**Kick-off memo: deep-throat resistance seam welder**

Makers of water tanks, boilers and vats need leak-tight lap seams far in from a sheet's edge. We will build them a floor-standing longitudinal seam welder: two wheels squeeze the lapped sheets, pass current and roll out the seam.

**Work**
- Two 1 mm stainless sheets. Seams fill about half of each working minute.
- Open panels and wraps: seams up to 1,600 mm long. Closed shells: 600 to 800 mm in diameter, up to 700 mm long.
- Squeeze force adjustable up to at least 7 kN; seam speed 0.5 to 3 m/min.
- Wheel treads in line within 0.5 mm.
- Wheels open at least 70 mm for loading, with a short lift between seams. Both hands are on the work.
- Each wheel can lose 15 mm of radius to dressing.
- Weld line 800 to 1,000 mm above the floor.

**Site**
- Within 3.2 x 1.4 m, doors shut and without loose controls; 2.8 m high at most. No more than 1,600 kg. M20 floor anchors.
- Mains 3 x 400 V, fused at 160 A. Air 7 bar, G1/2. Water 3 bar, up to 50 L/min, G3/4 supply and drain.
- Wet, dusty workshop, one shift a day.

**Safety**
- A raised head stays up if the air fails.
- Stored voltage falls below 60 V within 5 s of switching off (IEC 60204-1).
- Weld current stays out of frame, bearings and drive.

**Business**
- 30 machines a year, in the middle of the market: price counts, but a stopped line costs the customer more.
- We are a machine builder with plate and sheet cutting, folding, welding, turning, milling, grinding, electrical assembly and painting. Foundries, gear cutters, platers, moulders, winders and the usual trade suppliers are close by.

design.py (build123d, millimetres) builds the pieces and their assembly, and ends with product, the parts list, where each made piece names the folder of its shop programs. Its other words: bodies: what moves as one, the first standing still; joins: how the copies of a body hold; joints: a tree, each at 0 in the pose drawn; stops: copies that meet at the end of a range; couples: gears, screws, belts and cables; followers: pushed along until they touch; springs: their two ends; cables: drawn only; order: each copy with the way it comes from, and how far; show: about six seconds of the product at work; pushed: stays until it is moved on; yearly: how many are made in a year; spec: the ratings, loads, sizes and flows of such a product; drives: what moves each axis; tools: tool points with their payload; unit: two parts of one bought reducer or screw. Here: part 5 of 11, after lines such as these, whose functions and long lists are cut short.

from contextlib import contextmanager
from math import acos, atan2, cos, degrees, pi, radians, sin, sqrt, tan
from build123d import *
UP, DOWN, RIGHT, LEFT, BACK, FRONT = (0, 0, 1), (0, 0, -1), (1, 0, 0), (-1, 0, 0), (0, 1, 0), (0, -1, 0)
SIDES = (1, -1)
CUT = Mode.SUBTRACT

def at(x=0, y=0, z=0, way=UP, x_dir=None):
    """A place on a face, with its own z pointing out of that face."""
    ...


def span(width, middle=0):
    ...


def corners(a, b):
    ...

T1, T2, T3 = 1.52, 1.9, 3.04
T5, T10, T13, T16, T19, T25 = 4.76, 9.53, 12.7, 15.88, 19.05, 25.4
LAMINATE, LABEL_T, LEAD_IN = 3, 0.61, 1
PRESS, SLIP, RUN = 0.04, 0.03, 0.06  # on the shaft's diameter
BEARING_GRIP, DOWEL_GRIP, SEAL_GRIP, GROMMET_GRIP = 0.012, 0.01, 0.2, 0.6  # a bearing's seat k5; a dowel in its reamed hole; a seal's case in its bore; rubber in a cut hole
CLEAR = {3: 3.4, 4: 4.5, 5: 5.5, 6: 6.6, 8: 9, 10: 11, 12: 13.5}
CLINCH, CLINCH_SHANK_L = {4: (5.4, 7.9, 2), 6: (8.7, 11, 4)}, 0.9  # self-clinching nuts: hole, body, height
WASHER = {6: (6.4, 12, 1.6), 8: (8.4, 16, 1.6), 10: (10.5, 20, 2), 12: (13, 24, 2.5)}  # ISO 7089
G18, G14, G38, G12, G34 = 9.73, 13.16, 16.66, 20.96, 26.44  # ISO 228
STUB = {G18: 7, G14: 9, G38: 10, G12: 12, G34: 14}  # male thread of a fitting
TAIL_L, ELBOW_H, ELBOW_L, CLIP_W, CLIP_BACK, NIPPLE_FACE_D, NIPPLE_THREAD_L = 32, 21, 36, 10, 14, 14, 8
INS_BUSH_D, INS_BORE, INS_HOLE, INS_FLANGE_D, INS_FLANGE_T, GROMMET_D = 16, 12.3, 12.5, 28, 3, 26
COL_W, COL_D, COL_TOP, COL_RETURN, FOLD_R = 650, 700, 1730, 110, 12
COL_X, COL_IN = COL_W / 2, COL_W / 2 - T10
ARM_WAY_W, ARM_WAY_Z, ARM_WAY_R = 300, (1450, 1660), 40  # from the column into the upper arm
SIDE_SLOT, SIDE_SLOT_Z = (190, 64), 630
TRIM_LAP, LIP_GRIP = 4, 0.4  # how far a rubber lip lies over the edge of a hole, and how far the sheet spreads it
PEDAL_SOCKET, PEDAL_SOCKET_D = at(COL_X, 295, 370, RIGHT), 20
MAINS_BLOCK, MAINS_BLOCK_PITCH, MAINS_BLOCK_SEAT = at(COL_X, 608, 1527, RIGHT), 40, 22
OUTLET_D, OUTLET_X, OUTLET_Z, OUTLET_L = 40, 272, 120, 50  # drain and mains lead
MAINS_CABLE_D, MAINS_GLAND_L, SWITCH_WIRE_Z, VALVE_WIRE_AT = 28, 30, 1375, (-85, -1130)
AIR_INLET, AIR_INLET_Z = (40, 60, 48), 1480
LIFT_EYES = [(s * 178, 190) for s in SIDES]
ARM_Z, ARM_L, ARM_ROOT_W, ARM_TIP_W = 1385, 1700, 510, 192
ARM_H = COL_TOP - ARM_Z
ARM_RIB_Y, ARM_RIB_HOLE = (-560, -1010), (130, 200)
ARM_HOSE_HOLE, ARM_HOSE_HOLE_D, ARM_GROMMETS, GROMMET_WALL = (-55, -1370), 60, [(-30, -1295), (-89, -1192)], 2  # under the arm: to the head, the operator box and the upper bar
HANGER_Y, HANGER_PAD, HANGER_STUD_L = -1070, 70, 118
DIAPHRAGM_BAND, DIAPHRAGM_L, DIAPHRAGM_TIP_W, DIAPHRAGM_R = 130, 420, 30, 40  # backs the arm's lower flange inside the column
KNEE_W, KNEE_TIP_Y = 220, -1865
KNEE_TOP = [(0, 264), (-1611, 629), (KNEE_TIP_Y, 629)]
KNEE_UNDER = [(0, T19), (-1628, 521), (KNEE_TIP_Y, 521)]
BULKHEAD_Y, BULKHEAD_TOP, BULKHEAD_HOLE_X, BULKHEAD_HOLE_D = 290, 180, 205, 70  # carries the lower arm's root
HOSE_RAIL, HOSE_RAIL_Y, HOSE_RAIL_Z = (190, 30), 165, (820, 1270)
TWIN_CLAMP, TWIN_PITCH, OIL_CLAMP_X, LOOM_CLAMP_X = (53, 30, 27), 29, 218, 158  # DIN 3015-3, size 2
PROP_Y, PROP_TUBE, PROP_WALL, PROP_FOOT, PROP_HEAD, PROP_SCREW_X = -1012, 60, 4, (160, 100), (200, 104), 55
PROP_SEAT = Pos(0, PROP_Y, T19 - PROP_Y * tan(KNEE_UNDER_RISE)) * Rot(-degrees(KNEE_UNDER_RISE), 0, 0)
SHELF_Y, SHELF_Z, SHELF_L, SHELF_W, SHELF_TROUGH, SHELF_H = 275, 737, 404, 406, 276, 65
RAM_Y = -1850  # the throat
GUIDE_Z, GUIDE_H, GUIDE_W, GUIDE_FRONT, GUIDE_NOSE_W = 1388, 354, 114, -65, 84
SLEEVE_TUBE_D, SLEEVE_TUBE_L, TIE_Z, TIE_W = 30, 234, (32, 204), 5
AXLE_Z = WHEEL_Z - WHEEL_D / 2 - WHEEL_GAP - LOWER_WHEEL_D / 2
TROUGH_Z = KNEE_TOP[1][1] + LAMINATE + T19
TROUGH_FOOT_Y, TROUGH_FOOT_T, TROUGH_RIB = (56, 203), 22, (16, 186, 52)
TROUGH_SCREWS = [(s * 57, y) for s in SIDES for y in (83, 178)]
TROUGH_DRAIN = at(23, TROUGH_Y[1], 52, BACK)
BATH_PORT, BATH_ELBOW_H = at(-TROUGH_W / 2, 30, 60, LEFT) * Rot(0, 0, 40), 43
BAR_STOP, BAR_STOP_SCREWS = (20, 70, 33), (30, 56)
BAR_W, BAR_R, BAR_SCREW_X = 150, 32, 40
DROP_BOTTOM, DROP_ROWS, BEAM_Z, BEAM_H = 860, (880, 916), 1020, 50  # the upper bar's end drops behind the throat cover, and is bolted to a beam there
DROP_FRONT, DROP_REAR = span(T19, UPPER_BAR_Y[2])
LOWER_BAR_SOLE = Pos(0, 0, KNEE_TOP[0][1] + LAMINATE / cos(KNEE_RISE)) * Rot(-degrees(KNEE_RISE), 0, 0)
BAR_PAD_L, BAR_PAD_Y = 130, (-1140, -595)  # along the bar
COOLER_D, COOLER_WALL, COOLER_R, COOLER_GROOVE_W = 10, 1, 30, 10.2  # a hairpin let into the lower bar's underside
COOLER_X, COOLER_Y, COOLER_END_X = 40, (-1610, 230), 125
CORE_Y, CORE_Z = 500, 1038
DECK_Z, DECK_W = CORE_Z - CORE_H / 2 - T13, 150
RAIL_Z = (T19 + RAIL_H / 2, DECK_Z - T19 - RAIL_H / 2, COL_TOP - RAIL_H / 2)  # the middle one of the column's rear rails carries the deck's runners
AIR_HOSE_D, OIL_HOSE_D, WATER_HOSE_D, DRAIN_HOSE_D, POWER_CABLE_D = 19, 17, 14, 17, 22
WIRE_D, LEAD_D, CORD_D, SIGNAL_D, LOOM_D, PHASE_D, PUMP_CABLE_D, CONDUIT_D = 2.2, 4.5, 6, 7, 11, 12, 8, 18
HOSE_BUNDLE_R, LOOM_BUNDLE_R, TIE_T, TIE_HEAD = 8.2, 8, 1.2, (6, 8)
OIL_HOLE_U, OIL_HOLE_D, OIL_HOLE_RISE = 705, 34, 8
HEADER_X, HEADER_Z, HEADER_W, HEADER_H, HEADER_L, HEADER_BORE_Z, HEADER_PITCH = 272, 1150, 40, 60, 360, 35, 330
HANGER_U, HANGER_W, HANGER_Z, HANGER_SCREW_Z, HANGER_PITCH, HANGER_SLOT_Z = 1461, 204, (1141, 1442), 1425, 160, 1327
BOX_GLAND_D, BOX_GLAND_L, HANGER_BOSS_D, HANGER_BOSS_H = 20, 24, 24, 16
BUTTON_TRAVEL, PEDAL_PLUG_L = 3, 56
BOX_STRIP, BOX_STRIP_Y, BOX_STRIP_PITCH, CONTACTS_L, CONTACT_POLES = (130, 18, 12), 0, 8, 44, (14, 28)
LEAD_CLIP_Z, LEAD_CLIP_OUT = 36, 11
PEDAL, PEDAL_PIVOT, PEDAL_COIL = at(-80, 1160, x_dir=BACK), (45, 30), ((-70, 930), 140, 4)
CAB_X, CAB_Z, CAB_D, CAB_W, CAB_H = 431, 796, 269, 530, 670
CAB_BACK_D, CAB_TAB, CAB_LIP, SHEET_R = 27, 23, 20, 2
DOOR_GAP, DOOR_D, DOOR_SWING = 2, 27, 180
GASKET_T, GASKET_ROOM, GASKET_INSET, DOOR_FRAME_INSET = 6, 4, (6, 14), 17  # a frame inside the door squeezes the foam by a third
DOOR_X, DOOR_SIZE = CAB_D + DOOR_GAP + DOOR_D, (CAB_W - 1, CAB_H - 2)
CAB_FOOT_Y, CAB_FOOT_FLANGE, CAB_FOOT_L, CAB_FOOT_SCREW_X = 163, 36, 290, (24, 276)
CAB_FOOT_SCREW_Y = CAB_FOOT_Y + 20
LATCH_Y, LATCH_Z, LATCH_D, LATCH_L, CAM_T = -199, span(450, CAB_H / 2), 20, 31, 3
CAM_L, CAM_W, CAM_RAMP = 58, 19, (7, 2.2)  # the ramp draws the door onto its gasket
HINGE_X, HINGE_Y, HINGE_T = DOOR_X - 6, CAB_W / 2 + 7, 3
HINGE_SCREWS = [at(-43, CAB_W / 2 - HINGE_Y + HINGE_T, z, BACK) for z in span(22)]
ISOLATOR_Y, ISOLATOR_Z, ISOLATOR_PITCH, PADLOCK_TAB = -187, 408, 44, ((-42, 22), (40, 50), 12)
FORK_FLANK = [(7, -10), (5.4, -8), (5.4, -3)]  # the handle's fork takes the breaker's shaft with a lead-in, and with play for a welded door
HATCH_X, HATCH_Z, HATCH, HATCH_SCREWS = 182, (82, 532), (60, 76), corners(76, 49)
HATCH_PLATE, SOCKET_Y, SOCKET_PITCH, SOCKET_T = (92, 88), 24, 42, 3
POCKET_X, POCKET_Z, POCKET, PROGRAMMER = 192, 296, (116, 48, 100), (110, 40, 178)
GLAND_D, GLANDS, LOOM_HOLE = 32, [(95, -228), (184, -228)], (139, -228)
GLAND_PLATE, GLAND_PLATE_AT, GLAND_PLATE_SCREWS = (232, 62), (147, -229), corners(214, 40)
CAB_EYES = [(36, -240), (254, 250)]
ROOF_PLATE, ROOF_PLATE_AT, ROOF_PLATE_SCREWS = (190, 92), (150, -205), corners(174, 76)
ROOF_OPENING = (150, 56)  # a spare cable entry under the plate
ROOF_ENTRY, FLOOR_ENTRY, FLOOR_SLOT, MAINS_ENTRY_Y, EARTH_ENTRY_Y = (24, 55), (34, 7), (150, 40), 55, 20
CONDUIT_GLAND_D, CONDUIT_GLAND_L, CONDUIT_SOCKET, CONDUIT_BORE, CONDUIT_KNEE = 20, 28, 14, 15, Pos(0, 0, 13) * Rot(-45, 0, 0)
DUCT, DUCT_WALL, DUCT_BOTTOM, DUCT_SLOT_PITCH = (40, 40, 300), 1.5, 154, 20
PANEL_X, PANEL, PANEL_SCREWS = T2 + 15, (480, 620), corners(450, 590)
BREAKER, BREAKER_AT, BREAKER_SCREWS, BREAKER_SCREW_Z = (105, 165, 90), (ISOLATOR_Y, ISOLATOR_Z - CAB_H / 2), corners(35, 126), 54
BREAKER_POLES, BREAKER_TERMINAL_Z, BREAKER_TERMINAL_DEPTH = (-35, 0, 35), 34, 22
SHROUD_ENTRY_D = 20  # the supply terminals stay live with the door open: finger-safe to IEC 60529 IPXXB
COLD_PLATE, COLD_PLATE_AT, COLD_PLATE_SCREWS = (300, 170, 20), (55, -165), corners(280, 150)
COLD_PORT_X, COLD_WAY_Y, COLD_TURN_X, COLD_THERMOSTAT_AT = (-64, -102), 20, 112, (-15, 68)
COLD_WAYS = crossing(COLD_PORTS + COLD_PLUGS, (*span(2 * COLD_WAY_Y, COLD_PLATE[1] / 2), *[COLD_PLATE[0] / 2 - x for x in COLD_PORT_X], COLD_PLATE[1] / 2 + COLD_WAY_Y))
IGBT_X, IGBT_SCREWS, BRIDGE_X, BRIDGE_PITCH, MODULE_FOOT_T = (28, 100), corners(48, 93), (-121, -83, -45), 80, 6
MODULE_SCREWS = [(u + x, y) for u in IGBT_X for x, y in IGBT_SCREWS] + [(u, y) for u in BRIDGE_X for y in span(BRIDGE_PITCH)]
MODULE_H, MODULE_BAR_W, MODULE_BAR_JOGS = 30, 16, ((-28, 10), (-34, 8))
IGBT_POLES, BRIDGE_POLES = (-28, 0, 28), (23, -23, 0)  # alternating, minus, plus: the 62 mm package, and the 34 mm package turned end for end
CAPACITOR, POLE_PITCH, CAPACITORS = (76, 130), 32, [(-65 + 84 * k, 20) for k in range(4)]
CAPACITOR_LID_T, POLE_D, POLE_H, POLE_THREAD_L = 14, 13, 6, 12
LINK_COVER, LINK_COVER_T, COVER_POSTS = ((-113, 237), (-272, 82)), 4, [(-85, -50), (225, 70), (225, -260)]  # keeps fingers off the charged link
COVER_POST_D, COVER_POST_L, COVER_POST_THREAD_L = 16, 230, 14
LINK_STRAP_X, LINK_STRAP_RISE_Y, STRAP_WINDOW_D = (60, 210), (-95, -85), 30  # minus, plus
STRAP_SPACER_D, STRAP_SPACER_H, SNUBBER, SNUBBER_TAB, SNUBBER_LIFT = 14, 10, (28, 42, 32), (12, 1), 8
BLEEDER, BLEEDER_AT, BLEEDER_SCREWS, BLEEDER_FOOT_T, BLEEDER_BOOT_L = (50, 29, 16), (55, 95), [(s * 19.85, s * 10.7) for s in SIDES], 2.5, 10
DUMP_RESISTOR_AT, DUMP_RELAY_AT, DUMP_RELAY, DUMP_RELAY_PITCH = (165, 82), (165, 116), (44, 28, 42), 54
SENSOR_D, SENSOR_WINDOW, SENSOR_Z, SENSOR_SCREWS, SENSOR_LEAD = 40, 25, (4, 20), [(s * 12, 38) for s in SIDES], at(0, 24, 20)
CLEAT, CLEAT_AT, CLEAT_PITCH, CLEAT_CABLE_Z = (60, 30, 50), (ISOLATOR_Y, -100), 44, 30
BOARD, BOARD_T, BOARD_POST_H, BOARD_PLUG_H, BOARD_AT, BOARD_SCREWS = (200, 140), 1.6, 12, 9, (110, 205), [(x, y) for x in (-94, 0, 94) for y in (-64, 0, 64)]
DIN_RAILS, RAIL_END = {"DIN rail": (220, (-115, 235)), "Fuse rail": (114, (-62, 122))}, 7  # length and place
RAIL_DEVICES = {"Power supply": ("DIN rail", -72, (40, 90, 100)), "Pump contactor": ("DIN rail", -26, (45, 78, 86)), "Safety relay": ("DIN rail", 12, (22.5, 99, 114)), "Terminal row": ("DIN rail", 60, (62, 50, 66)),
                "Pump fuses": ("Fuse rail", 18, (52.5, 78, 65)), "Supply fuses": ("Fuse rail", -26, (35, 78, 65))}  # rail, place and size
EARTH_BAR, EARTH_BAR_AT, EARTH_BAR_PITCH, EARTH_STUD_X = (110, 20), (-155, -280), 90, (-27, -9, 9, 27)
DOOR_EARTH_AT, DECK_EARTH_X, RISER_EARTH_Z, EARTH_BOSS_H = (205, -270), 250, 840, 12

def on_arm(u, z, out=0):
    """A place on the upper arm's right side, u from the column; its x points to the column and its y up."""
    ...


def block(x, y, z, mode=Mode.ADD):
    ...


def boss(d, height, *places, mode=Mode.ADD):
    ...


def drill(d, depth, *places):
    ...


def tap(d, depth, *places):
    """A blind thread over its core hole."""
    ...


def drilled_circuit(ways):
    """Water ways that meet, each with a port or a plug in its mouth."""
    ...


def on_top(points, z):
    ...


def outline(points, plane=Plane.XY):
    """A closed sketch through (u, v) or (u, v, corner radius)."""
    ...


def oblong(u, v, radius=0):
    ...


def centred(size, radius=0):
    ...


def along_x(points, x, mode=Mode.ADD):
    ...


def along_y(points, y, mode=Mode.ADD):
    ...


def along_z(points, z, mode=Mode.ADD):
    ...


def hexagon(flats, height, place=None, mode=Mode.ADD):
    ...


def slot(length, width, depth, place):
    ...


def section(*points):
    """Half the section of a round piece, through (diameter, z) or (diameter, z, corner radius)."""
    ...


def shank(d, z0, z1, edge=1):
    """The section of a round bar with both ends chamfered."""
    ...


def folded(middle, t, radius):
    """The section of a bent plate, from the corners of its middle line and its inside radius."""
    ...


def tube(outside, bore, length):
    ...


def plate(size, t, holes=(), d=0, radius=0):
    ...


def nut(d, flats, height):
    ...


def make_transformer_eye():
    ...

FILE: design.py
def bezel():
    with BuildPart() as part:
        revolve(section((0, -18), (22, -18), (22, 0), (30, 0), (29, 10, 1.5), (23.2, 10), (23.2, 2), (12.1, 2), (12.1, -15), (0, -15)), Axis.Z)
    return part.part


def button_cap():
    with BuildPart() as part:
        revolve(section((0, -10), (12, -10), (12, 2 + BUTTON_TRAVEL), (23, 2 + BUTTON_TRAVEL), (23, 14, 2), (0, 14.5)), Axis.Z)
    return part.part


def make_selector_bezel():
    return bezel()


def make_selector_knob():
    with BuildPart() as part:
        revolve(section((0, -14.9), (12, -14.9), (12, 2.1), (23, 2.1), (23, 12), (0, 12)), Axis.Z)
        along_x([(-15, 11), (12, 11), (11, 24, 3), (-15, 26, 3)], span(7))
    return part.part


def make_stop_bezel():
    return bezel()


def make_stop_button():
    return button_cap()


def make_start_bezel():
    return bezel()


def make_start_button():
    return button_cap()


def contact_block():
    with BuildPart() as part:
        boss(29, 10)
        along_z(centred((30, 42), 2), (10, CONTACTS_L))
        boss(22, 17, mode=CUT)
        drill(6, 4, *on_top(corners(*CONTACT_POLES), CONTACTS_L))
    return part.part


def make_selector_contacts():
    return contact_block()


def make_stop_contacts():
    return contact_block()


def make_start_contacts():
    return contact_block()


def make_box_terminals():
    return plate(BOX_STRIP[:2], BOX_STRIP[2], radius=2)


def make_lead_clip():
    with BuildPart() as part:
        along_z(centred((20, 20), 2), (0, 3.5))
        boss(17, 8, at(0, -4, LEAD_CLIP_OUT, BACK))
        drill(13, 8, at(0, 4, LEAD_CLIP_OUT, BACK))
    return part.part


def make_pedal_socket():
    with BuildPart() as part:
        revolve(section((0, -T10), (PEDAL_SOCKET_D, -T10), (PEDAL_SOCKET_D, 0), (20, 6), (24, 6), (24, 18), (19, 18), (19, 38), (14, 42), (14, PEDAL_PLUG_L), (0, PEDAL_PLUG_L)), Axis.Z)
        along_z([(0, -26, 5), (17, 0, 12), (0, 26, 5), (-17, 0, 12)], (0, 2))
        block(span(10), span(22), (PEDAL_PLUG_L - 9, PEDAL_PLUG_L - 2))
    return part.part


def make_pedal():
    with BuildPart() as part:
        along_y([(-70, 0), (70, 0), (70, 125, 25), (-70, 125, 25)], (0, 200))
        along_y([(-67, 6), (67, 6), (67, 122, 22), (-67, 122, 22)], (30, 200), CUT)
        boss(8, 136, at(-68, *PEDAL_PIVOT, RIGHT))
        for s in SIDES:
            block((s * 42.1, s * 68), (30, 60), (6, 42))
    return part.part


def make_pedal_treadle():
    with BuildPart() as part:
        along_x([(-9, -9, 6), (150, 2), (150, 14, 4), (-9, 9, 6)], span(84))
        drill(8.1, 84, at(42, way=RIGHT))
    return part.part


def make_mains_block():
    with BuildPart() as part:
        along_z(centred((56, 68), 2), (0, 30))
        block(span(30, -4), (34, 52), (4, 26))
        boss(24, 14, at(0, 12, 30))
        drill(CLEAR[5], 30, *[at(x, 0, 30) for x in span(MAINS_BLOCK_PITCH)])
        drill(10, 30 - MAINS_BLOCK_SEAT, *[at(x, 0, 30) for x in span(MAINS_BLOCK_PITCH)])
    return part.part


# ---------------------------------------------------------------- inverter cabinet, about the middle of its back's lower edge
def make_cabinet_back():
    y = (CAB_W - T2) / 2
    with BuildPart() as part:
        along_z(folded([(CAB_BACK_D, -y), (T2 / 2, -y), (T2 / 2, y), (CAB_BACK_D, y)], T2, SHEET_R), (0, CAB_H))
        along_x(oblong(span(CAB_W - 10), (-CAB_TAB, CAB_H + CAB_TAB), 3), (0, T2))
    return part.part


def cabinet_side(side):
    y = side * (CAB_W - T2) / 2
    with BuildPart() as part:
        along_z(folded([(CAB_BACK_D, y), (CAB_D - T2 / 2, y), (CAB_D - T2 / 2, side * (CAB_W / 2 - CAB_LIP))], T2, SHEET_R), (0, CAB_H))
    return part.part


def make_cabinet_front_side():
    with BuildPart() as part:
        add(cabinet_side(-1))
        for z in HATCH_Z:
            along_y(oblong(span(HATCH[0], HATCH_X), span(HATCH[1], z), 1), (-CAB_W / 2, 0), CUT)
            drill(CLEAR[4], T2, *[at(HATCH_X + u, -CAB_W / 2, z + v, FRONT) for u, v in HATCH_SCREWS])
    return part.part


def make_cabinet_rear_side():
    with BuildPart() as part:
        add(cabinet_side(1))
        drill(CLINCH[4][0], 6, *[Pos(HINGE_X, HINGE_Y, z) * p for z in LATCH_Z for p in HINGE_SCREWS])
    return part.part


def cabinet_end(inward):
    """Roof or floor, with its outside on z = 0."""
    with BuildPart() as part:
        along_z(oblong((T2, CAB_D - 2 * T2 - SHEET_R), span(CAB_W - 2 * T2), SHEET_R + 0.5), (0, inward * T2))
        along_y(folded([(CAB_D / 2, inward * T2 / 2), (CAB_D - T2 / 2, inward * T2 / 2), (CAB_D - T2 / 2, inward * CAB_LIP)], T2, SHEET_R), span(CAB_W - 2 * CAB_LIP - 0.6))
    return part.part


def make_cabinet_roof():
    with BuildPart() as part:
        add(cabinet_end(-1))
        drill(CLEAR[8], T2, *on_top(CAB_EYES, 0))
        drill(CONDUIT_GLAND_D + 0.4, T2, at(*ROOF_ENTRY))
        slot(*ROOF_OPENING, T2, at(*ROOF_PLATE_AT))
        drill(CLINCH[4][0], T2, *[at(*ROOF_PLATE_AT) * p for p in on_top(ROOF_PLATE_SCREWS, 0)])
    return part.part


def make_roof_plate():
    return plate(ROOF_PLATE, T3, ROOF_PLATE_SCREWS, CLEAR[4], 3)


def make_cabinet_floor():
    with BuildPart() as part:
        add(cabinet_end(1))
        slot(140, 50, T2, at(*LOOM_HOLE, T2))
        drill(CLINCH[4][0], T2, *[at(GLAND_PLATE_AT[0] + x, GLAND_PLATE_AT[1] + y, T2) for x, y in GLAND_PLATE_SCREWS])
        drill(CLINCH[4][0], T2, *[at(*GLANDS[1]) * p for p in on_top(SENSOR_SCREWS, T2)])
        slot(*FLOOR_SLOT, T2, at(*FLOOR_ENTRY, T2, x_dir=BACK))
    return part.part


def make_cabinet_foot():
    sole = SHELF_Z - CAB_Z + T3 / 2
    middle = sum(CAB_FOOT_SCREW_X) / 2
    with BuildPart() as part:
        along_x(folded([(CAB_FOOT_Y + CAB_FOOT_FLANGE, sole), (CAB_FOOT_Y, sole), (CAB_FOOT_Y, -T3 / 2), (CAB_FOOT_Y - 25, -T3 / 2)], T3, T3), span(CAB_FOOT_L))
        drill(CLEAR[8], T3, *[at(x - middle, CAB_FOOT_SCREW_Y, sole + T3 / 2) for x in CAB_FOOT_SCREW_X])
    return part.part


def make_programmer_pocket():
    width, depth, height = POCKET
    x, y = (width - T1) / 2, T1 / 2 - depth
    with BuildPart() as part:
        along_z(folded([(-x, 0), (-x, y), (x, y), (x, 0)], T1, T1), (2 * T1, height))
        along_x(folded([(y, 20), (y, T1 / 2), (0, T1 / 2)], T1, T1), span(width - 4 * T1))
    return part.part


def make_panel_post():
    return tube(16, 8, PANEL_X - T2)


def make_door_gasket():
    with BuildPart() as part:
        for inset, mode in zip(GASKET_INSET, (Mode.ADD, CUT)):
            along_z(centred((CAB_W - 2 * inset, CAB_H - 2 * inset), 3), (0, GASKET_T), mode)
    return part.part


def make_door_frame():
    with BuildPart() as part:
        along_z(centred([size - 2 * T2 for size in DOOR_SIZE], 1), (0, T2))
        along_z(centred((CAB_W - 2 * DOOR_FRAME_INSET, CAB_H - 2 * DOOR_FRAME_INSET), 5), (0, T2), CUT)
    return part.part


def make_cabinet_door():
    y, z, face, fold = (DOOR_SIZE[0] - T2) / 2, (DOOR_SIZE[1] - T2) / 2, -T2 / 2, T2 + 2 * SHEET_R
    with BuildPart() as part:
        along_y(folded([(-y, -DOOR_D), (-y, face), (y, face), (y, -DOOR_D)], T2, SHEET_R), span(2 * z - fold))
        along_x(folded([(-z, -DOOR_D), (-z, face), (z, face), (z, -DOOR_D)], T2, SHEET_R), span(2 * y - fold))
        for s in SIDES:
            block(span(T2, s * y), span(2 * z - T2 - 0.6), (-DOOR_D, -T2 - SHEET_R - 0.5))
        drill(LATCH_D + 0.3, T2, *[at(LATCH_Y, v - CAB_H / 2) for v in LATCH_Z])
        drill(26, T2, at(ISOLATOR_Y, ISOLATOR_Z - CAB_H / 2))
        drill(CLEAR[5], T2, *[at(ISOLATOR_Y, v - CAB_H / 2) for v in span(ISOLATOR_PITCH, ISOLATOR_Z)])
    return part.part


def make_hinge_leaf():
    wall, stop = CAB_W / 2 - HINGE_Y, HINGE_X - DOOR_X
    with BuildPart() as part:
        block((-52, 0), (wall, wall + HINGE_T), span(38))
        boss(12, 38, at(z=-19))
        block((stop - HINGE_T, stop), (wall, 14), span(38))  # the open door lies against it
        block((stop, 0), (wall, 0), span(38))
        block((-14, 7), span(16), span(16), CUT)
        boss(5, 38, at(z=-19))
        drill(CLEAR[4], HINGE_T, *HINGE_SCREWS)
    return part.part


def make_hinge_knuckle():
    with BuildPart() as part:
        boss(12, 15.8, at(z=-7.9))
        block((-11, 2), (CAB_W / 2 - 0.5 - HINGE_Y, -2), span(15.8))
        drill(5.1, 16, at(z=8))
    return part.part


def make_latch_body():
    with BuildPart() as part:
        along_z(centred((28, 32), 3), (0, 5))
        boss(LATCH_D, LATCH_L - 0.1, at(z=0.1 - LATCH_L))
        drill(14.1, LATCH_L + 5, at(z=5))
    return part.part


def make_latch_barrel():
    with BuildPart() as part:
        boss(14, LATCH_L + 6, at(z=-LATCH_L))
        block(span(8), span(8), (0.2 - LATCH_L - CAM_T, 0))
        block(span(2), span(10), (3, 6), CUT)
        drill(5, 13, at(z=-LATCH_L - CAM_T, way=DOWN))
    return part.part


def make_latch_nut():
    return nut(LATCH_D, 27, 5)


def make_latch_cam():
    with BuildPart() as part:
        along_z(oblong((-CAM_L, 10), span(CAM_W), 6), (0, CAM_T))
        block(span(8.1), span(8.1), (0, CAM_T), CUT)
        for s in SIDES:
            along_x([(s * (CAM_W / 2 - CAM_RAMP[0]), 0), (s * CAM_W / 2, 0), (s * CAM_W / 2, CAM_RAMP[1])], (-CAM_L, -LATCH_D), CUT)
    return part.part


def make_isolator_base():
    with BuildPart() as part:
        revolve(section((20.1, 0), (66, 0), (64, 16, 3), (20.1, 16)), Axis.Z)
        drill(5, 12, *[at(0, y, 0, DOWN) for y in span(ISOLATOR_PITCH)])
    return part.part


def make_isolator_handle():
    with BuildPart() as part:
        boss(20, 30, at(z=-10))
        boss(36, 12, at(z=16.1))
        along_x([(24, 18), (24, 48, 6), (-94, 48, 6), (-94, 30, 4), (-24, 30), (-16, 18)], span(24))
        along_x(oblong(*PADLOCK_TAB[:2], 3), span(PADLOCK_TAB[2]))
        along_x([(s * half, z) for s in SIDES for half, z in FORK_FLANK[::s]], span(21), CUT)
    return part.part


def make_cabinet_eye():
    return make_transformer_eye()


def make_gland_plate():
    with BuildPart() as part:
        add(plate(GLAND_PLATE, T5, GLAND_PLATE_SCREWS, CLEAR[4], 3))
        drill(GLAND_D, T5, *[at(x - GLAND_PLATE_AT[0], y - GLAND_PLATE_AT[1], T5) for x, y in (*GLANDS, LOOM_HOLE)])
    return part.part


def gland(d, length, cable_d, stub=10):
    with BuildPart() as part:
        revolve(section((0, -stub), (d, -stub), (d, 0), (d + 6, 0), (d + 6, length, 6), (0, length)), Axis.Z)
        hexagon(d + 9, 6)
        hexagon(d + 8, 10, at(z=8))
        drill(cable_d, length + stub, at(z=length))
    return part.part


def make_cable_gland():
    return gland(GLAND_D, 26, POWER_CABLE_D)


def make_box_gland():
    return gland(BOX_GLAND_D, BOX_GLAND_L, LOOM_D, 9)


def make_mains_gland():
    return gland(OUTLET_D, MAINS_GLAND_L, MAINS_CABLE_D, 18)


def make_mains_gland_nut():
    return nut(OUTLET_D, 50, 7)


def make_conduit_gland():
    """Grips and seals the conduit in its socket."""
    body, stub, knee = CONDUIT_GLAND_D + 4, 10, CONDUIT_KNEE.position.Z
    with BuildPart() as part:
        boss(CONDUIT_GLAND_D, stub + knee, at(z=-stub))
        hexagon(CONDUIT_GLAND_D + 7, 5)
        with Locations(CONDUIT_KNEE):
            Sphere(body / 2 + 0.5)
        boss(body, CONDUIT_GLAND_L, CONDUIT_KNEE)
        drill(CONDUIT_D, CONDUIT_SOCKET, CONDUIT_KNEE * Pos(0, 0, CONDUIT_GLAND_L))
        drill(CONDUIT_BORE, stub + knee, at(z=knee))
        boss(CONDUIT_BORE, CONDUIT_GLAND_L, CONDUIT_KNEE, mode=CUT)
        with Locations(CONDUIT_KNEE):
            Sphere(CONDUIT_BORE / 2 + 1, mode=CUT)
    return part.part


def make_conduit_gland_nut():
    return nut(CONDUIT_GLAND_D, 26, 6)


def grommet(hole):
    bore = hole - 2 * GROMMET_WALL
    with BuildPart() as part:
        revolve(section((bore, -T10), (hole + GROMMET_GRIP, -T10), (hole + GROMMET_GRIP, 0), (hole + 5, 0), (hole + 5, 2, 1), (bore, 2, 1)), Axis.Z)
    return part.part


def make_grommet():
    return grommet(GROMMET_D)


def make_hose_grommet():
    return grommet(ARM_HOSE_HOLE_D)


def make_oil_grommet():
    return grommet(OIL_HOLE_D)


def edge_trim(opening):
    """A rubber channel that is laid round the edge of an opening in the column's wall."""
    with BuildPart() as part:
        for lap, low, high in ((GROMMET_GRIP / 2, -T10, 0), (TRIM_LAP, 0, GROMMET_WALL), (TRIM_LAP, -T10 - GROMMET_WALL, -T10)):
            with BuildSketch(Plane.XY.offset(low)):
                offset(opening, lap, mode=Mode.ADD)
                offset(opening, -GROMMET_WALL, mode=CUT)
            extrude(amount=high - low)
    return part.part


def make_slot_trim():
    return edge_trim(SlotOverall(*SIDE_SLOT))


def make_arm_way_trim():
    return edge_trim(outline(oblong(span(ARM_WAY_W), ARM_WAY_Z, ARM_WAY_R)))


def cable_tie(bundle):
    """The strap is pulled tight through its head, and cut off."""
    reach = bundle.bounding_box().max.X
    with BuildPart() as part:
        with BuildSketch():
            add(bundle)
            offset(amount=TIE_T)
            add(bundle, mode=CUT)
        extrude(amount=TIE_W / 2, both=True)
        block((reach + TIE_T / 4, reach + TIE_HEAD[0]), span(TIE_HEAD[1]), span(TIE_HEAD[1]))
    return part.part


def make_hose_tie():
    with BuildSketch() as bundle:
        RegularPolygon(HOSE_BUNDLE_R, 3)
        offset(amount=WATER_HOSE_D / 2)
    return cable_tie(bundle.sketch)


def make_loom_tie():
    with BuildSketch() as bundle:
        Circle(LOOM_BUNDLE_R + LEAD_D / 2)
    return cable_tie(bundle.sketch)


def make_earth_lug():
    with BuildPart() as part:
        along_z(oblong((-7, 16), span(14), 4), (0, WASHER[6][2]))
        boss(8, 14, at(13, 0, 4.2, RIGHT))
        drill(WASHER[6][0], WASHER[6][2], at(z=WASHER[6][2]))
    return part.part


def make_earth_boss():
    return tube(14, 6, EARTH_BOSS_H)


def make_blank_hatch():
    return plate(HATCH_PLATE, T3, HATCH_SCREWS, CLINCH[4][0], 3)


def make_socket_hatch():
    with BuildPart() as part:
        add(make_blank_hatch())
        block(span(32), span(12, SOCKET_Y), (0, T3), CUT)
        drill(3, T3, *[at(x, SOCKET_Y, T3) for x in span(SOCKET_PITCH)])
    return part.part


def make_programmer_socket():
    with BuildPart() as part:
        add(plate((SOCKET_PITCH + 9, 14), SOCKET_T, [(x, 0) for x in span(SOCKET_PITCH)], CLEAR[3], 2))
        block(span(31), span(11), (-T3, 12))
        block(span(26), span(7), (-T3, 6), CUT)
    return part.part


def make_angled_plug():
    with BuildPart() as part:
        along_z([(-19, 10, 3), (-19, -22, 3), (-7, -27), (-6, -38), (6, -38), (7, -27), (19, -22, 3), (19, 10, 3)], (0, 16))
        block(span(26), span(7 + PRESS), (-7, 0))
    return part.part


def make_straight_plug():
    with BuildPart() as part:
        along_y([(-19, 0), (19, 0), (19, 14, 3), (6, 20), (5, 28), (-5, 28), (-6, 20), (-19, 14, 3)], span(16))
        block(span(26), span(7 + PRESS), (-7, 0))
    return part.part


def make_programmer():
    width, depth, height = PROGRAMMER
    with BuildPart() as part:
        along_y(oblong(span(width), (0, height), 5), span(depth))
        fillet(part.edges().group_by(Axis.Y)[0], 3)
        block(span(84), (-depth / 2, 1 - depth / 2), (height - 74, height - 12), CUT)
        with Locations(at(0, -depth / 2, 54, FRONT)), GridLocations(20, 20, 4, 4):
            Box(15, 14, 2)
        block(span(26), span(7), (height - 8, height), CUT)
    return part.part


def make_programmer_bezel():
    with BuildPart() as part:
        block(span(84), span(62), (0, 1.2))
        block(span(66), span(26, -10), (0, 1.2), CUT)
    return part.part


def make_programmer_display():
    return plate((66, 26), 1)


def rail_screws(name):
    return [(x, 0) for x in span(DIN_RAILS[name][0] - 2 * RAIL_END)]


def around(centre, points):
    return [at(centre[0] + x, centre[1] + y) for x, y in points]


def panel_nuts():
    """The places of the clinch nuts' screws on the panel's face, by size."""
    return {4: around(BREAKER_AT, BREAKER_SCREWS) + [p for name, (_, centre) in DIN_RAILS.items() for p in around(centre, rail_screws(name))],
            6: around(COLD_PLATE_AT, COLD_PLATE_SCREWS) + around(EARTH_BAR_AT, [(x, 0) for x in span(EARTH_BAR_PITCH)]) + around(CLEAT_AT, [(x, 0) for x in span(CLEAT_PITCH)])}


def make_mounting_panel():
    with BuildPart() as part:
        along_z(centred(PANEL, 4), (-T3, 0))
        drill(CLEAR[8], T3, *on_top(PANEL_SCREWS, 0))
        for d, places in panel_nuts().items():
            drill(CLINCH[d][0], T3, *places)
        drill(3, T3, *around(BOARD_AT, BOARD_SCREWS), *around(BLEEDER_AT, BLEEDER_SCREWS), *around(DUMP_RESISTOR_AT, BLEEDER_SCREWS), *around(DUMP_RELAY_AT, [(x, 0) for x in span(DUMP_RELAY_PITCH)]))
        drill(CLEAR[12], T3, *on_top(CAPACITORS, 0))
        drill(CLEAR[6], T3, *on_top(COVER_POSTS, 0))
    return part.part


def make_earth_bar():
    with BuildPart() as part:
        add(plate(EARTH_BAR, T10, [(x, 0) for x in span(EARTH_BAR_PITCH)], CLEAR[6]))
        drill(6, T10, *[at(x, 0, T10) for x in EARTH_STUD_X])
    return part.part


def make_mains_cleat():
    width, length, height = CLEAT
    with BuildPart() as part:
        along_y(oblong(span(width), (0, height), 2), span(length))
        drill(MAINS_CABLE_D, length, at(0, length / 2, CLEAT_CABLE_Z, BACK))
        drill(CLEAR[6], height, *[at(x, 0, height) for x in span(CLEAT_PITCH)])
    return part.part


def make_entry_seal():
    """Closes the floor's slot round the mains lead, the frame's earth lead and both hoses; its x lies along the slot."""
    with BuildPart() as part:
        for lap, z in ((0, -T2), (TRIM_LAP, -LIP_GRIP), (TRIM_LAP, LIP_GRIP - T2 - GROMMET_WALL)):
            with BuildSketch(Plane.XY.offset(z)):
                SlotOverall(FLOOR_SLOT[0] + 2 * lap, FLOOR_SLOT[1] + 2 * lap)
            extrude(amount=GROMMET_WALL)
        for d, y in ((MAINS_CABLE_D, MAINS_ENTRY_Y), (SIGNAL_D, EARTH_ENTRY_Y), *[(WATER_HOSE_D, COLD_PLATE_AT[0] + x) for x in COLD_PORT_X]):
            drill(d, T2 + 2 * GROMMET_WALL, at(y - FLOOR_ENTRY[1], 0, GROMMET_WALL))
    return part.part


def make_wiring_duct():
    width, depth, length = DUCT
    with BuildPart() as part:
        along_z(centred((width, depth), 1), (0, length))
        block(span(width - 2 * DUCT_WALL), span(depth - 2 * DUCT_WALL), (0, length), CUT)
        with Locations(at(z=length / 2, way=RIGHT)), GridLocations(0, DUCT_SLOT_PITCH, 1, length // DUCT_SLOT_PITCH):
            Box(depth - 14, 6, width, mode=CUT)
    return part.part

def make_bleeder():
    """Its insulated leads are potted in at both ends: no live metal is bare."""
    length, width, height = BLEEDER
    with BuildPart() as part:
        add(plate((length, width), BLEEDER_FOOT_T, BLEEDER_SCREWS, CLEAR[3]))
        along_x([(-7, 0), (7, 0), (7, height, 4), (-7, height, 4)], span(length))
        boss(8, length + 2 * BLEEDER_BOOT_L, at(-length / 2 - BLEEDER_BOOT_L, 0, height / 2, RIGHT))
    return part.part


def make_dump_resistor():
    return make_bleeder()


def make_dump_relay():
    """Sealed, with insulated leads out of its top."""
    length, width, height = DUMP_RELAY
    with BuildPart() as part:
        add(plate((DUMP_RELAY_PITCH + 10, width), BLEEDER_FOOT_T, [(x, 0) for x in span(DUMP_RELAY_PITCH)], CLEAR[3], 3))
        along_z(centred((length, width), 3), (0, height))
    return part.part


def make_primary_sensor():
    """Stands on the cabinet's floor, round one of the inverter's leads over its gland."""
    (low, high), (x, y) = SENSOR_Z, SENSOR_SCREWS[0]
    with BuildPart() as part:
        boss(SENSOR_D, high - low, at(z=low))
        along_z(oblong((-x, x), (0, SENSOR_LEAD.position.Y + 7), 2), SENSOR_Z)
        along_z(oblong((-x - 6, x + 6), (SENSOR_D / 2, y + 6), 3), (0, low))
        drill(SENSOR_WINDOW, high, at(z=high))
        drill(CLEAR[4], low, *on_top(SENSOR_SCREWS, low))
    return part.part


def make_breaker():
    width, height, depth = BREAKER
    with BuildPart() as part:
        along_z(centred((width, height), 3), (0, depth - 22))
        along_z(centred((width, 100), 3), (0, depth))
        for x in BREAKER_POLES:
            block(span(24, x), (height / 2 - BREAKER_TERMINAL_DEPTH, height / 2), (25, depth), CUT)
            drill(SHROUD_ENTRY_D, BREAKER_TERMINAL_DEPTH, at(x, -height / 2, BREAKER_TERMINAL_Z, FRONT))
        drill(20.1, 20, at(z=depth))
        drill(CLEAR[4], depth, *on_top(BREAKER_SCREWS, depth))
        drill(8.5, depth - BREAKER_SCREW_Z, *on_top(BREAKER_SCREWS, depth))
    return part.part


def make_breaker_shaft():
    with BuildPart() as part:
        boss(20, 40, at(z=-19.9))
        block(span(10), span(10), (0, DOOR_X - PANEL_X - T3 - BREAKER[2] - 4))
    return part.part


def make_cold_plate():
    """The water runs out under four of the five modules and back again."""
    length, width, t = COLD_PLATE
    with BuildPart() as part:
        add(plate((length, width), t, COLD_PLATE_SCREWS, CLEAR[6]))
        tap(6, 12, *on_top(MODULE_SCREWS, t))
        tap(4, 8, at(*COLD_THERMOSTAT_AT, t))
        drilled_circuit(COLD_WAYS)
    return part.part


def make_water_plug():
    with BuildPart() as part:
        boss(G18, STUB[G18], at(z=-STUB[G18]))
        boss(14, 3)
        hexagon(5, 5, at(z=-2), CUT)
    return part.part


def power_module(size, holes, poles):
    with BuildPart() as part:
        add(plate(size, MODULE_FOOT_T, holes, CLEAR[6], 3))
        along_z(centred((size[0] - 1, size[1] - 28), 2), (MODULE_FOOT_T, MODULE_H - 4))
        boss(13, MODULE_H, *[at(0, y) for y in poles])
        drill(6, 14, *[at(0, y, MODULE_H) for y in poles])
    return part.part


def make_igbt_module():
    return power_module((62, 108), IGBT_SCREWS, IGBT_POLES)


def make_bridge_module():
    return power_module((34, 94), [(0, y) for y in span(BRIDGE_PITCH)], BRIDGE_POLES)


def make_capacitor():
    """The can; a resin lid carries its two terminals."""
    d, rim = CAPACITOR[0], CAPACITOR[1] - POLE_H
    with BuildPart() as part:
        revolve(section((0, -16), (12, -16), (12, 0), (d, 0, 2), (d, rim), (0, rim)), Axis.Z)
        drill(d - 3, CAPACITOR_LID_T, at(z=rim))
    return part.part


def make_capacitor_lid():
    rim = CAPACITOR[1] - POLE_H
    with BuildPart() as part:
        boss(CAPACITOR[0] - 3, CAPACITOR_LID_T, at(z=rim, way=DOWN))
        drill(POLE_D, POLE_THREAD_L + 2 - POLE_H, *[at(0, y, rim) for y in span(POLE_PITCH)])
    return part.part


def make_capacitor_terminal():
    with BuildPart() as part:
        boss(POLE_D, POLE_THREAD_L + 2, at(way=DOWN))
        drill(5, POLE_THREAD_L, at())
    return part.part


def make_cover_post():
    with BuildPart() as part:
        revolve(shank(COVER_POST_D, 0, COVER_POST_L), Axis.Z)
        tap(6, COVER_POST_THREAD_L, at(z=COVER_POST_L), at(way=DOWN))
    return part.part


def make_link_cover():
    with BuildPart() as part:
        along_z(oblong(*LINK_COVER, 8), (0, LINK_COVER_T))
        drill(CLEAR[6], LINK_COVER_T, *on_top(COVER_POSTS, LINK_COVER_T))
    return part.part


def make_link_bar():
    middle = (CAPACITORS[0][0] + CAPACITORS[-1][0]) / 2
    return plate((CAPACITORS[-1][0] - CAPACITORS[0][0] + 40, 22), T3, [(x - middle, 0) for x, _ in CAPACITORS], CLEAR[5], 3)


def module_bar(pole):
    """The minus (0) or the plus (1) bar steps from the bridge's row of terminals to the inverter's."""
    y0, y1, (x0, x1) = BRIDGE_POLES[1 + pole], IGBT_POLES[1 + pole], MODULE_BAR_JOGS[pole]
    with BuildPart() as part:
        along_z(folded([(BRIDGE_X[0] - 12, y0), (x0, y0), (x1, y1), (IGBT_X[-1] + 12, y1)], MODULE_BAR_W, 4), (0, T3))
        drill(CLEAR[6], T3, *[at(x, y0, T3) for x in BRIDGE_X], *[at(x, y1, T3) for x in IGBT_X])
    return part.part


def make_module_bar():
    return module_bar(0)


def make_plus_module_bar():
    return module_bar(1)


def strap_ends(pole):
    """The two modules' and the two capacitors' screws of the minus (0) or the plus (1) strap, on the mounting panel."""
    top = 2 * T3 + STRAP_SPACER_H * (1 - pole)
    return ([at(COLD_PLATE_AT[0] + x, COLD_PLATE_AT[1] + IGBT_POLES[1 + pole], COLD_PLATE[2] + MODULE_H + top) for x in IGBT_X],
            [at(x, span(POLE_PITCH, y)[1 - pole], CAPACITOR[1] + top) for x, y in CAPACITORS[-2:]])


def link_strap(pole):
    """Climbs from the modules' bar to the capacitors' bar; the two lie face to face, which leaves them 15 nH."""
    feet, heads = strap_ends(pole)
    (_, y0, z0), (_, y1, z1) = feet[0].position - (0, 0, T3 / 2), heads[0].position - (0, 0, T3 / 2)
    with BuildPart() as part:
        along_x(folded([(y0 - 8, z0), (LINK_STRAP_RISE_Y[pole], z0), (LINK_STRAP_RISE_Y[pole], z1), (y1 + 9, z1)], T3, T3), LINK_STRAP_X)
        drill(CLEAR[6], T3, *feet)
        drill(CLEAR[5], T3, *heads)
    return part.part


def make_minus_strap():
    with BuildPart() as part:
        add(link_strap(0))
        boss(STRAP_WINDOW_D, STRAP_SPACER_H, *sum(strap_ends(1), []), mode=CUT)
    return part.part


def make_plus_strap():
    return link_strap(1)


def make_strap_spacer():
    """Lifts the minus strap over the plus strap, and the plus pole through its window."""
    return tube(STRAP_SPACER_D, CLEAR[6], STRAP_SPACER_H)


def make_snubber():
    """Its two tabs lie under a module's plus and minus screws; about the minus screw."""
    (width, length, height), (tab, t), pitch = SNUBBER, SNUBBER_TAB, IGBT_POLES[2]
    with BuildPart() as part:
        along_z(oblong((-tab / 2 - width, -tab / 2), span(length, pitch / 2), 2), (SNUBBER_LIFT, SNUBBER_LIFT + height))
        for y in (0, pitch):
            along_y(folded([(tab / 2, t / 2), (-(tab + t) / 2, t / 2), (-(tab + t) / 2, SNUBBER_LIFT)], t, t / 2), span(tab, y))
            drill(CLEAR[6], t, at(0, y, t))
    return part.part


def make_control_board():
    return plate(BOARD, BOARD_T, BOARD_SCREWS, 3.2)


def make_board_post():
    with BuildPart() as part:
        hexagon(5.5, BOARD_POST_H)
        boss(3, 5, at(z=-5))
        drill(3, 7, at(z=BOARD_POST_H))
    return part.part


def din_rail(name):
    """IEC 60715, 35 x 7.5."""
    with BuildPart() as part:
        along_x(folded([(-17.5, 7), (-13, 7), (-13, 0.5), (13, 0.5), (13, 7), (17.5, 7)], 1, 0.8), span(DIN_RAILS[name][0]))
        drill(CLEAR[4], 1, *on_top(rail_screws(name), 1))
    return part.part


def make_din_rail():
    return din_rail("DIN rail")


def make_fuse_rail():
    return din_rail("Fuse rail")


def rail_device(name):
    width, height, depth = RAIL_DEVICES[name][2]
    with BuildPart() as part:
        along_x([(-height / 2, 4), (height / 2, 4), (height / 2, 0.7 * depth), (0.3 * height, 0.7 * depth), (0.3 * height, depth), (-0.3 * height, depth), (-0.3 * height, 0.7 * depth), (-height / 2, 0.7 * depth)], span(width))
        along_x([(-18, 4), (18, 4), (17, 6.5), (17.5, 6.5), (17.5, 7.5), (-17.5, 7.5), (-17.5, 6.5), (-17, 6.5)], span(width), CUT)
    return part.part


def make_power_supply():
    return rail_device("Power supply")


def make_pump_contactor():
    return rail_device("Pump contactor")


def make_safety_relay():
    return rail_device("Safety relay")


def make_terminal_row():
    return rail_device("Terminal row")


def make_pump_fuses():
    return rail_device("Pump fuses")


def make_supply_fuses():
    return rail_device("Supply fuses")


# ---------------------------------------------------------------- places, bodies, joins and order of assembly
PLACES, BODIES, JOINS, ORDER = {}, {"frame": []}, [], []
bench = [(ORDER, "frame")]
BEHIND = "behind"  # comes in along its own z


def new_copy(piece, place, body=None):
    PLACES.setdefault(piece, []).append(place)
    name = f"{piece}-{len(PLACES[piece])}"
    BODIES.setdefault(body or bench[-1][1], []).append(name)
    return name


def numbers(vector):
    return [round(v, 4) + 0 for v in Vector(vector)]


def point(place, x=0, y=0, z=0):
    return numbers((place * Pos(x, y, z)).position)


def axis(place):
    return numbers(place.z_axis.direction)


def put(names, way, travel):
    moves = {"in_place": way} if isinstance(way, str) else {"path": way} if isinstance(way[0], list) else {"from": numbers(way), "travel": travel}
    bench[-1][0].append({"put": names, **moves})


def fit(piece, places, way=None, travel=60, body=None, **joins):
    """Puts copies of a piece in, from the side that their places face unless a way is given."""
    batches = {}
    for place in places if isinstance(places, list) else [places]:
        side = numbers(-place.z_axis.direction) if way == BEHIND else way or axis(place)
        batches.setdefault(str(side), (side, []))[1].append(new_copy(piece, place, body))
    for side, names in batches.values():
        put(names, side, travel)
        JOINS.extend([name, other, how] for name in names for how, others in joins.items() for other in others.split(", "))


def fit_unit(place, parts, way=None, travel=60):
    """Puts the parts of one bought unit in together: (piece, body) or (piece, body, place in the unit)."""
    put([new_copy(piece, place * own[0] if own else place, body) for piece, body, *own in parts], way or axis(place), travel)


def screws(kind, d, length, places, washer=False, body=None, then=()):
    """Screws that sit inside something list the further moves of their way out."""
    way = [numbers(Vector(axis(places[0])) * (length + 2)), *then] if then else None
    if washer:
        fit(f"Washer M{d}", places, way, 10, body)
    fit(f"{kind} M{d}x{length}", [p * Pos(0, 0, WASHER[d][2] if washer else 0) for p in places], way, length + 2, body)


def earth_point(place, then=()):
    fit("Earth lug", place, [numbers(Vector(axis(place)) * 14), *then] if then else None)
    screws(PAN, 6, 12, [place * Pos(0, 0, WASHER[6][2])], True, then=then)


def last(piece):
    return f"{piece}-{len(PLACES[piece])}"


@contextmanager
def built_aside(name, way, travel=200, body=None):
    bench.append(([], body or bench[-1][1]))
    yield
    ORDER.append({"group": name, "steps": bench.pop()[0]})
    put([f"@{name}"], way, travel)


def spread(frame, points, z=0, way=UP):
    return [frame * at(x, y, z, way) for x, y in points]


CAP, PAN, BOLT = "Cap screw", "Pan screw", "Hex bolt"
TURNED_OVER = Rot(0, 180, 0)

# The frame: MAG fillet and butt welds. It is stress-relieved, then the seats of both heads are milled in one holding
# Under the full weld force it bears 75 MPa at the upper arm's root, and the throat opens 2 mm
COLUMN, ARM, KNEE = "Column right-1, Column left-1", "Upper arm right-1, Upper arm left-1", "Lower arm side-1, Lower arm side-2"
fit("Base plate", at(y=COL_D / 2))
fit("Column right", at(), RIGHT, 400, weld="Base plate-1")
fit("Knee bulkhead", at(y=BULKHEAD_Y + T16, way=FRONT), LEFT, 400, weld="Base plate-1, Column right-1")
fit("Arm diaphragm", at(z=ARM_Z), LEFT, 400, weld="Column right-1")
BEAM = at(0, DROP_REAR + LAMINATE, BEAM_Z, FRONT)
fit("Bar beam", BEAM * Pos(0, 0, -T19), LEFT, 400, weld="Column right-1")
fit("Hose rail", [at(COL_IN - HOSE_RAIL[0] / 2, HOSE_RAIL_Y - T13, z, BACK) for z in HOSE_RAIL_Z], LEFT, 400, weld="Column right-1")
fit("Column left", at(), LEFT, 400, weld="Base plate-1, Column right-1, Bar beam-1, Knee bulkhead-1, Arm diaphragm-1")
for s, wall in zip(SIDES, COLUMN.split(", ")):
    fit("Knee gusset", at(s * (KNEE_W - T16) / 2), [[0, 0, 200], [0, COL_D, 0]], weld=f"{wall}, Base plate-1, Knee bulkhead-1")
    fit("Arm gusset", at(s * (ARM_ROOT_W / 2 - T10), T10 + DIAPHRAGM_BAND / 2, ARM_Z + (ARM_H + T10 - T19) / 2, (s, 0, 0)), UP, ARM_H, weld=f"{wall}, Arm diaphragm-1")
    fit("Transformer deck", at(0, CORE_Y, DECK_Z - T19 / 2, (0, 0, s), (s, 0, 0)) * Pos(0, 0, -T19 / 2), [[-s * COL_RETURN, 0, 0], [0, COL_D, 0]], weld=wall)
fit("Column roof", at(z=COL_TOP), weld=f"{COLUMN}, Arm gusset-1, Arm gusset-2")
fit("Rear rail", [at(0, COL_D - T10, z, BACK) for z in RAIL_Z], weld=COLUMN)
JOINS += [["Rear rail-2", f"Transformer deck-{k}", "weld"] for k in (1, 2)]
MAINS_GLAND, DRAIN_OUTLET, AIR_INLET_SEAT = at(OUTLET_X, COL_D, OUTLET_Z, BACK), at(-OUTLET_X, COL_D - OUTLET_L / 2, OUTLET_Z, BACK), at(-HEADER_X, COL_D, AIR_INLET_Z, BACK, LEFT)
DRAIN_OUTLET_TAIL, AIR_INLET_TAIL = DRAIN_OUTLET * TURNED_OVER, AIR_INLET_SEAT * at(0, AIR_INLET[1] / 2, AIR_INLET[2] / 2, BACK, UP)
fit("Drain outlet", DRAIN_OUTLET, weld="Column left-1")
fit("Air inlet", AIR_INLET_SEAT, weld="Column left-1")
with built_aside("upper arm", FRONT):
    fit("Upper arm right", at(z=ARM_Z))
    fit("Hanger boss", [on_arm(u, HANGER_SCREW_Z, -T10) * TURNED_OVER for u in span(HANGER_PITCH, HANGER_U)], travel=200, weld="Upper arm right-1")
    fit("Rear arm rib", at(0, ARM_RIB_Y[0], ARM_Z + ARM_H / 2, BACK), LEFT, 300, weld="Upper arm right-1")
    fit("Front arm rib", at(0, ARM_RIB_Y[1], ARM_Z + ARM_H / 2, BACK), LEFT, 300, weld="Upper arm right-1")
    fit("Hanger pad", at(0, HANGER_Y, ARM_Z + T10), LEFT, 100, weld="Upper arm right-1")
    fit("Upper arm left", at(z=ARM_Z), LEFT, 300, weld="Upper arm right-1")
    fit("Upper arm nose", at(0, -ARM_L, GUIDE_Z, FRONT), weld=ARM)
with built_aside("lower arm", FRONT):
    fit("Lower arm deck", at())
    fit("Lower arm web", at(), DOWN, 100, weld="Lower arm deck-1")
    fit("Lower arm nose", at(0, KNEE_TIP_Y + T16, (KNEE_TOP[2][1] + KNEE_UNDER[2][1]) / 2, FRONT), weld="Lower arm deck-1, Lower arm web-1")
    fit("Prop pad", PROP_SEAT, BEHIND, weld="Lower arm web-1")
    for s in SIDES:
        fit("Lower arm side", at(s * (KNEE_W - T16) / 2), (s, 0, 0), weld="Lower arm deck-1, Lower arm nose-1, Prop pad-1")
JOINS.extend([a, b, "weld"] for arm in (ARM, KNEE) for a, b in zip(arm.split(", "), COLUMN.split(", ")))
fit("Cabinet shelf", at(COL_X, SHELF_Y, SHELF_Z), RIGHT, weld="Column right-1")
fit("Shelf end", at(COL_X + SHELF_L - T5, SHELF_Y, SHELF_Z - SHELF_H / 2, RIGHT), weld="Cabinet shelf-1")
with built_aside("prop", RIGHT, 300):
    fit("Prop foot", at(y=PROP_Y))
    fit("Prop post", at(0, PROP_Y, T10), weld="Prop foot-1")
    fit("Prop head", PROP_SEAT * Pos(0, 0, -T16), weld="Prop post-1")
screws(BOLT, 12, 35, spread(PROP_SEAT, [(s * PROP_SCREW_X, 0) for s in SIDES], -T16, DOWN), True)
fit("Slot trim", at(COL_X, SHELF_Y, SIDE_SLOT_Z, RIGHT), RIGHT, 20, press="Column right-1")
fit("Arm way trim", at(way=FRONT), BACK, 20, press="Column right-1")
fit("Lifting eye", [at(x, y, COL_TOP) * Rot(0, 0, 25) for x, y in LIFT_EYES])  # with a sling round the upper arm as the third leg

OIL_CLAMPS, LOOM_CLAMPS = [[at(x, HOSE_RAIL_Y, z, BACK) for z in HOSE_RAIL_Z] for x in (OIL_CLAMP_X, LOOM_CLAMP_X)]
fit("Hose clamp", OIL_CLAMPS, [[0, 50, 0], [-100, 0, 0], [0, COL_D, 0]])
fit("Loom clamp", LOOM_CLAMPS, travel=COL_D)
screws(CAP, 8, 40, [p * Pos(0, 0, TWIN_CLAMP[2]) for p in OIL_CLAMPS + LOOM_CLAMPS], True, then=[[-100, 0, 0], [0, COL_D, 0]])

# Lower bar and lower head
TROUGH, AXLE = at(0, RAM_Y, TROUGH_Z), at(0, RAM_Y, AXLE_Z, RIGHT)
STOP_BLOCK = at(-(BAR_W + BAR_STOP[0]) / 2, KNEE_TIP_Y, KNEE_TOP[2][1])
fit("Lower bar insulator", at(0, RAM_Y, KNEE_TOP[2][1]))
fit("Bar pad", spread(LOWER_BAR_SOLE, [(0, y) for y in BAR_PAD_Y], -LAMINATE), glue="Lower arm deck-1")
COOLER_WATER = [LOWER_BAR_SOLE * at(s * (COOLER_END_X - TAIL_L), COOLER_Y[1], COOLER_D / 2, (s, 0, 0), (0, s, 0)) for s in SIDES]
with built_aside("lower bar", [[0, 0, 150], [0, -500, 0]]):
    fit("Lower bar", at())
    fit("Cooling tube", LOWER_BAR_SOLE * Pos(0, 0, COOLER_D / 2), BEHIND, solder="Lower bar-1")  # soft solder fills the groove
    fit("Hose clip", [p * Pos(0, 0, TAIL_L - CLIP_BACK) for p in COOLER_WATER], clamp="Cooling tube-1")
fit("Bar stop", STOP_BLOCK)
screws(CAP, 6, 45, spread(STOP_BLOCK, [(0, y) for y in BAR_STOP_SCREWS], BAR_STOP[2]), True)
fit("Lower trough", TROUGH)
fit("Trough bush", spread(TROUGH, TROUGH_SCREWS, TROUGH_FOOT_T))
screws(CAP, 12, 65, spread(TROUGH, TROUGH_SCREWS, TROUGH_FOOT_T + INS_FLANGE_T), True)
fit("Drain tail", TROUGH * TROUGH_DRAIN * Rot(0, 0, 180))
fit("Bath elbow", TROUGH * BATH_PORT)
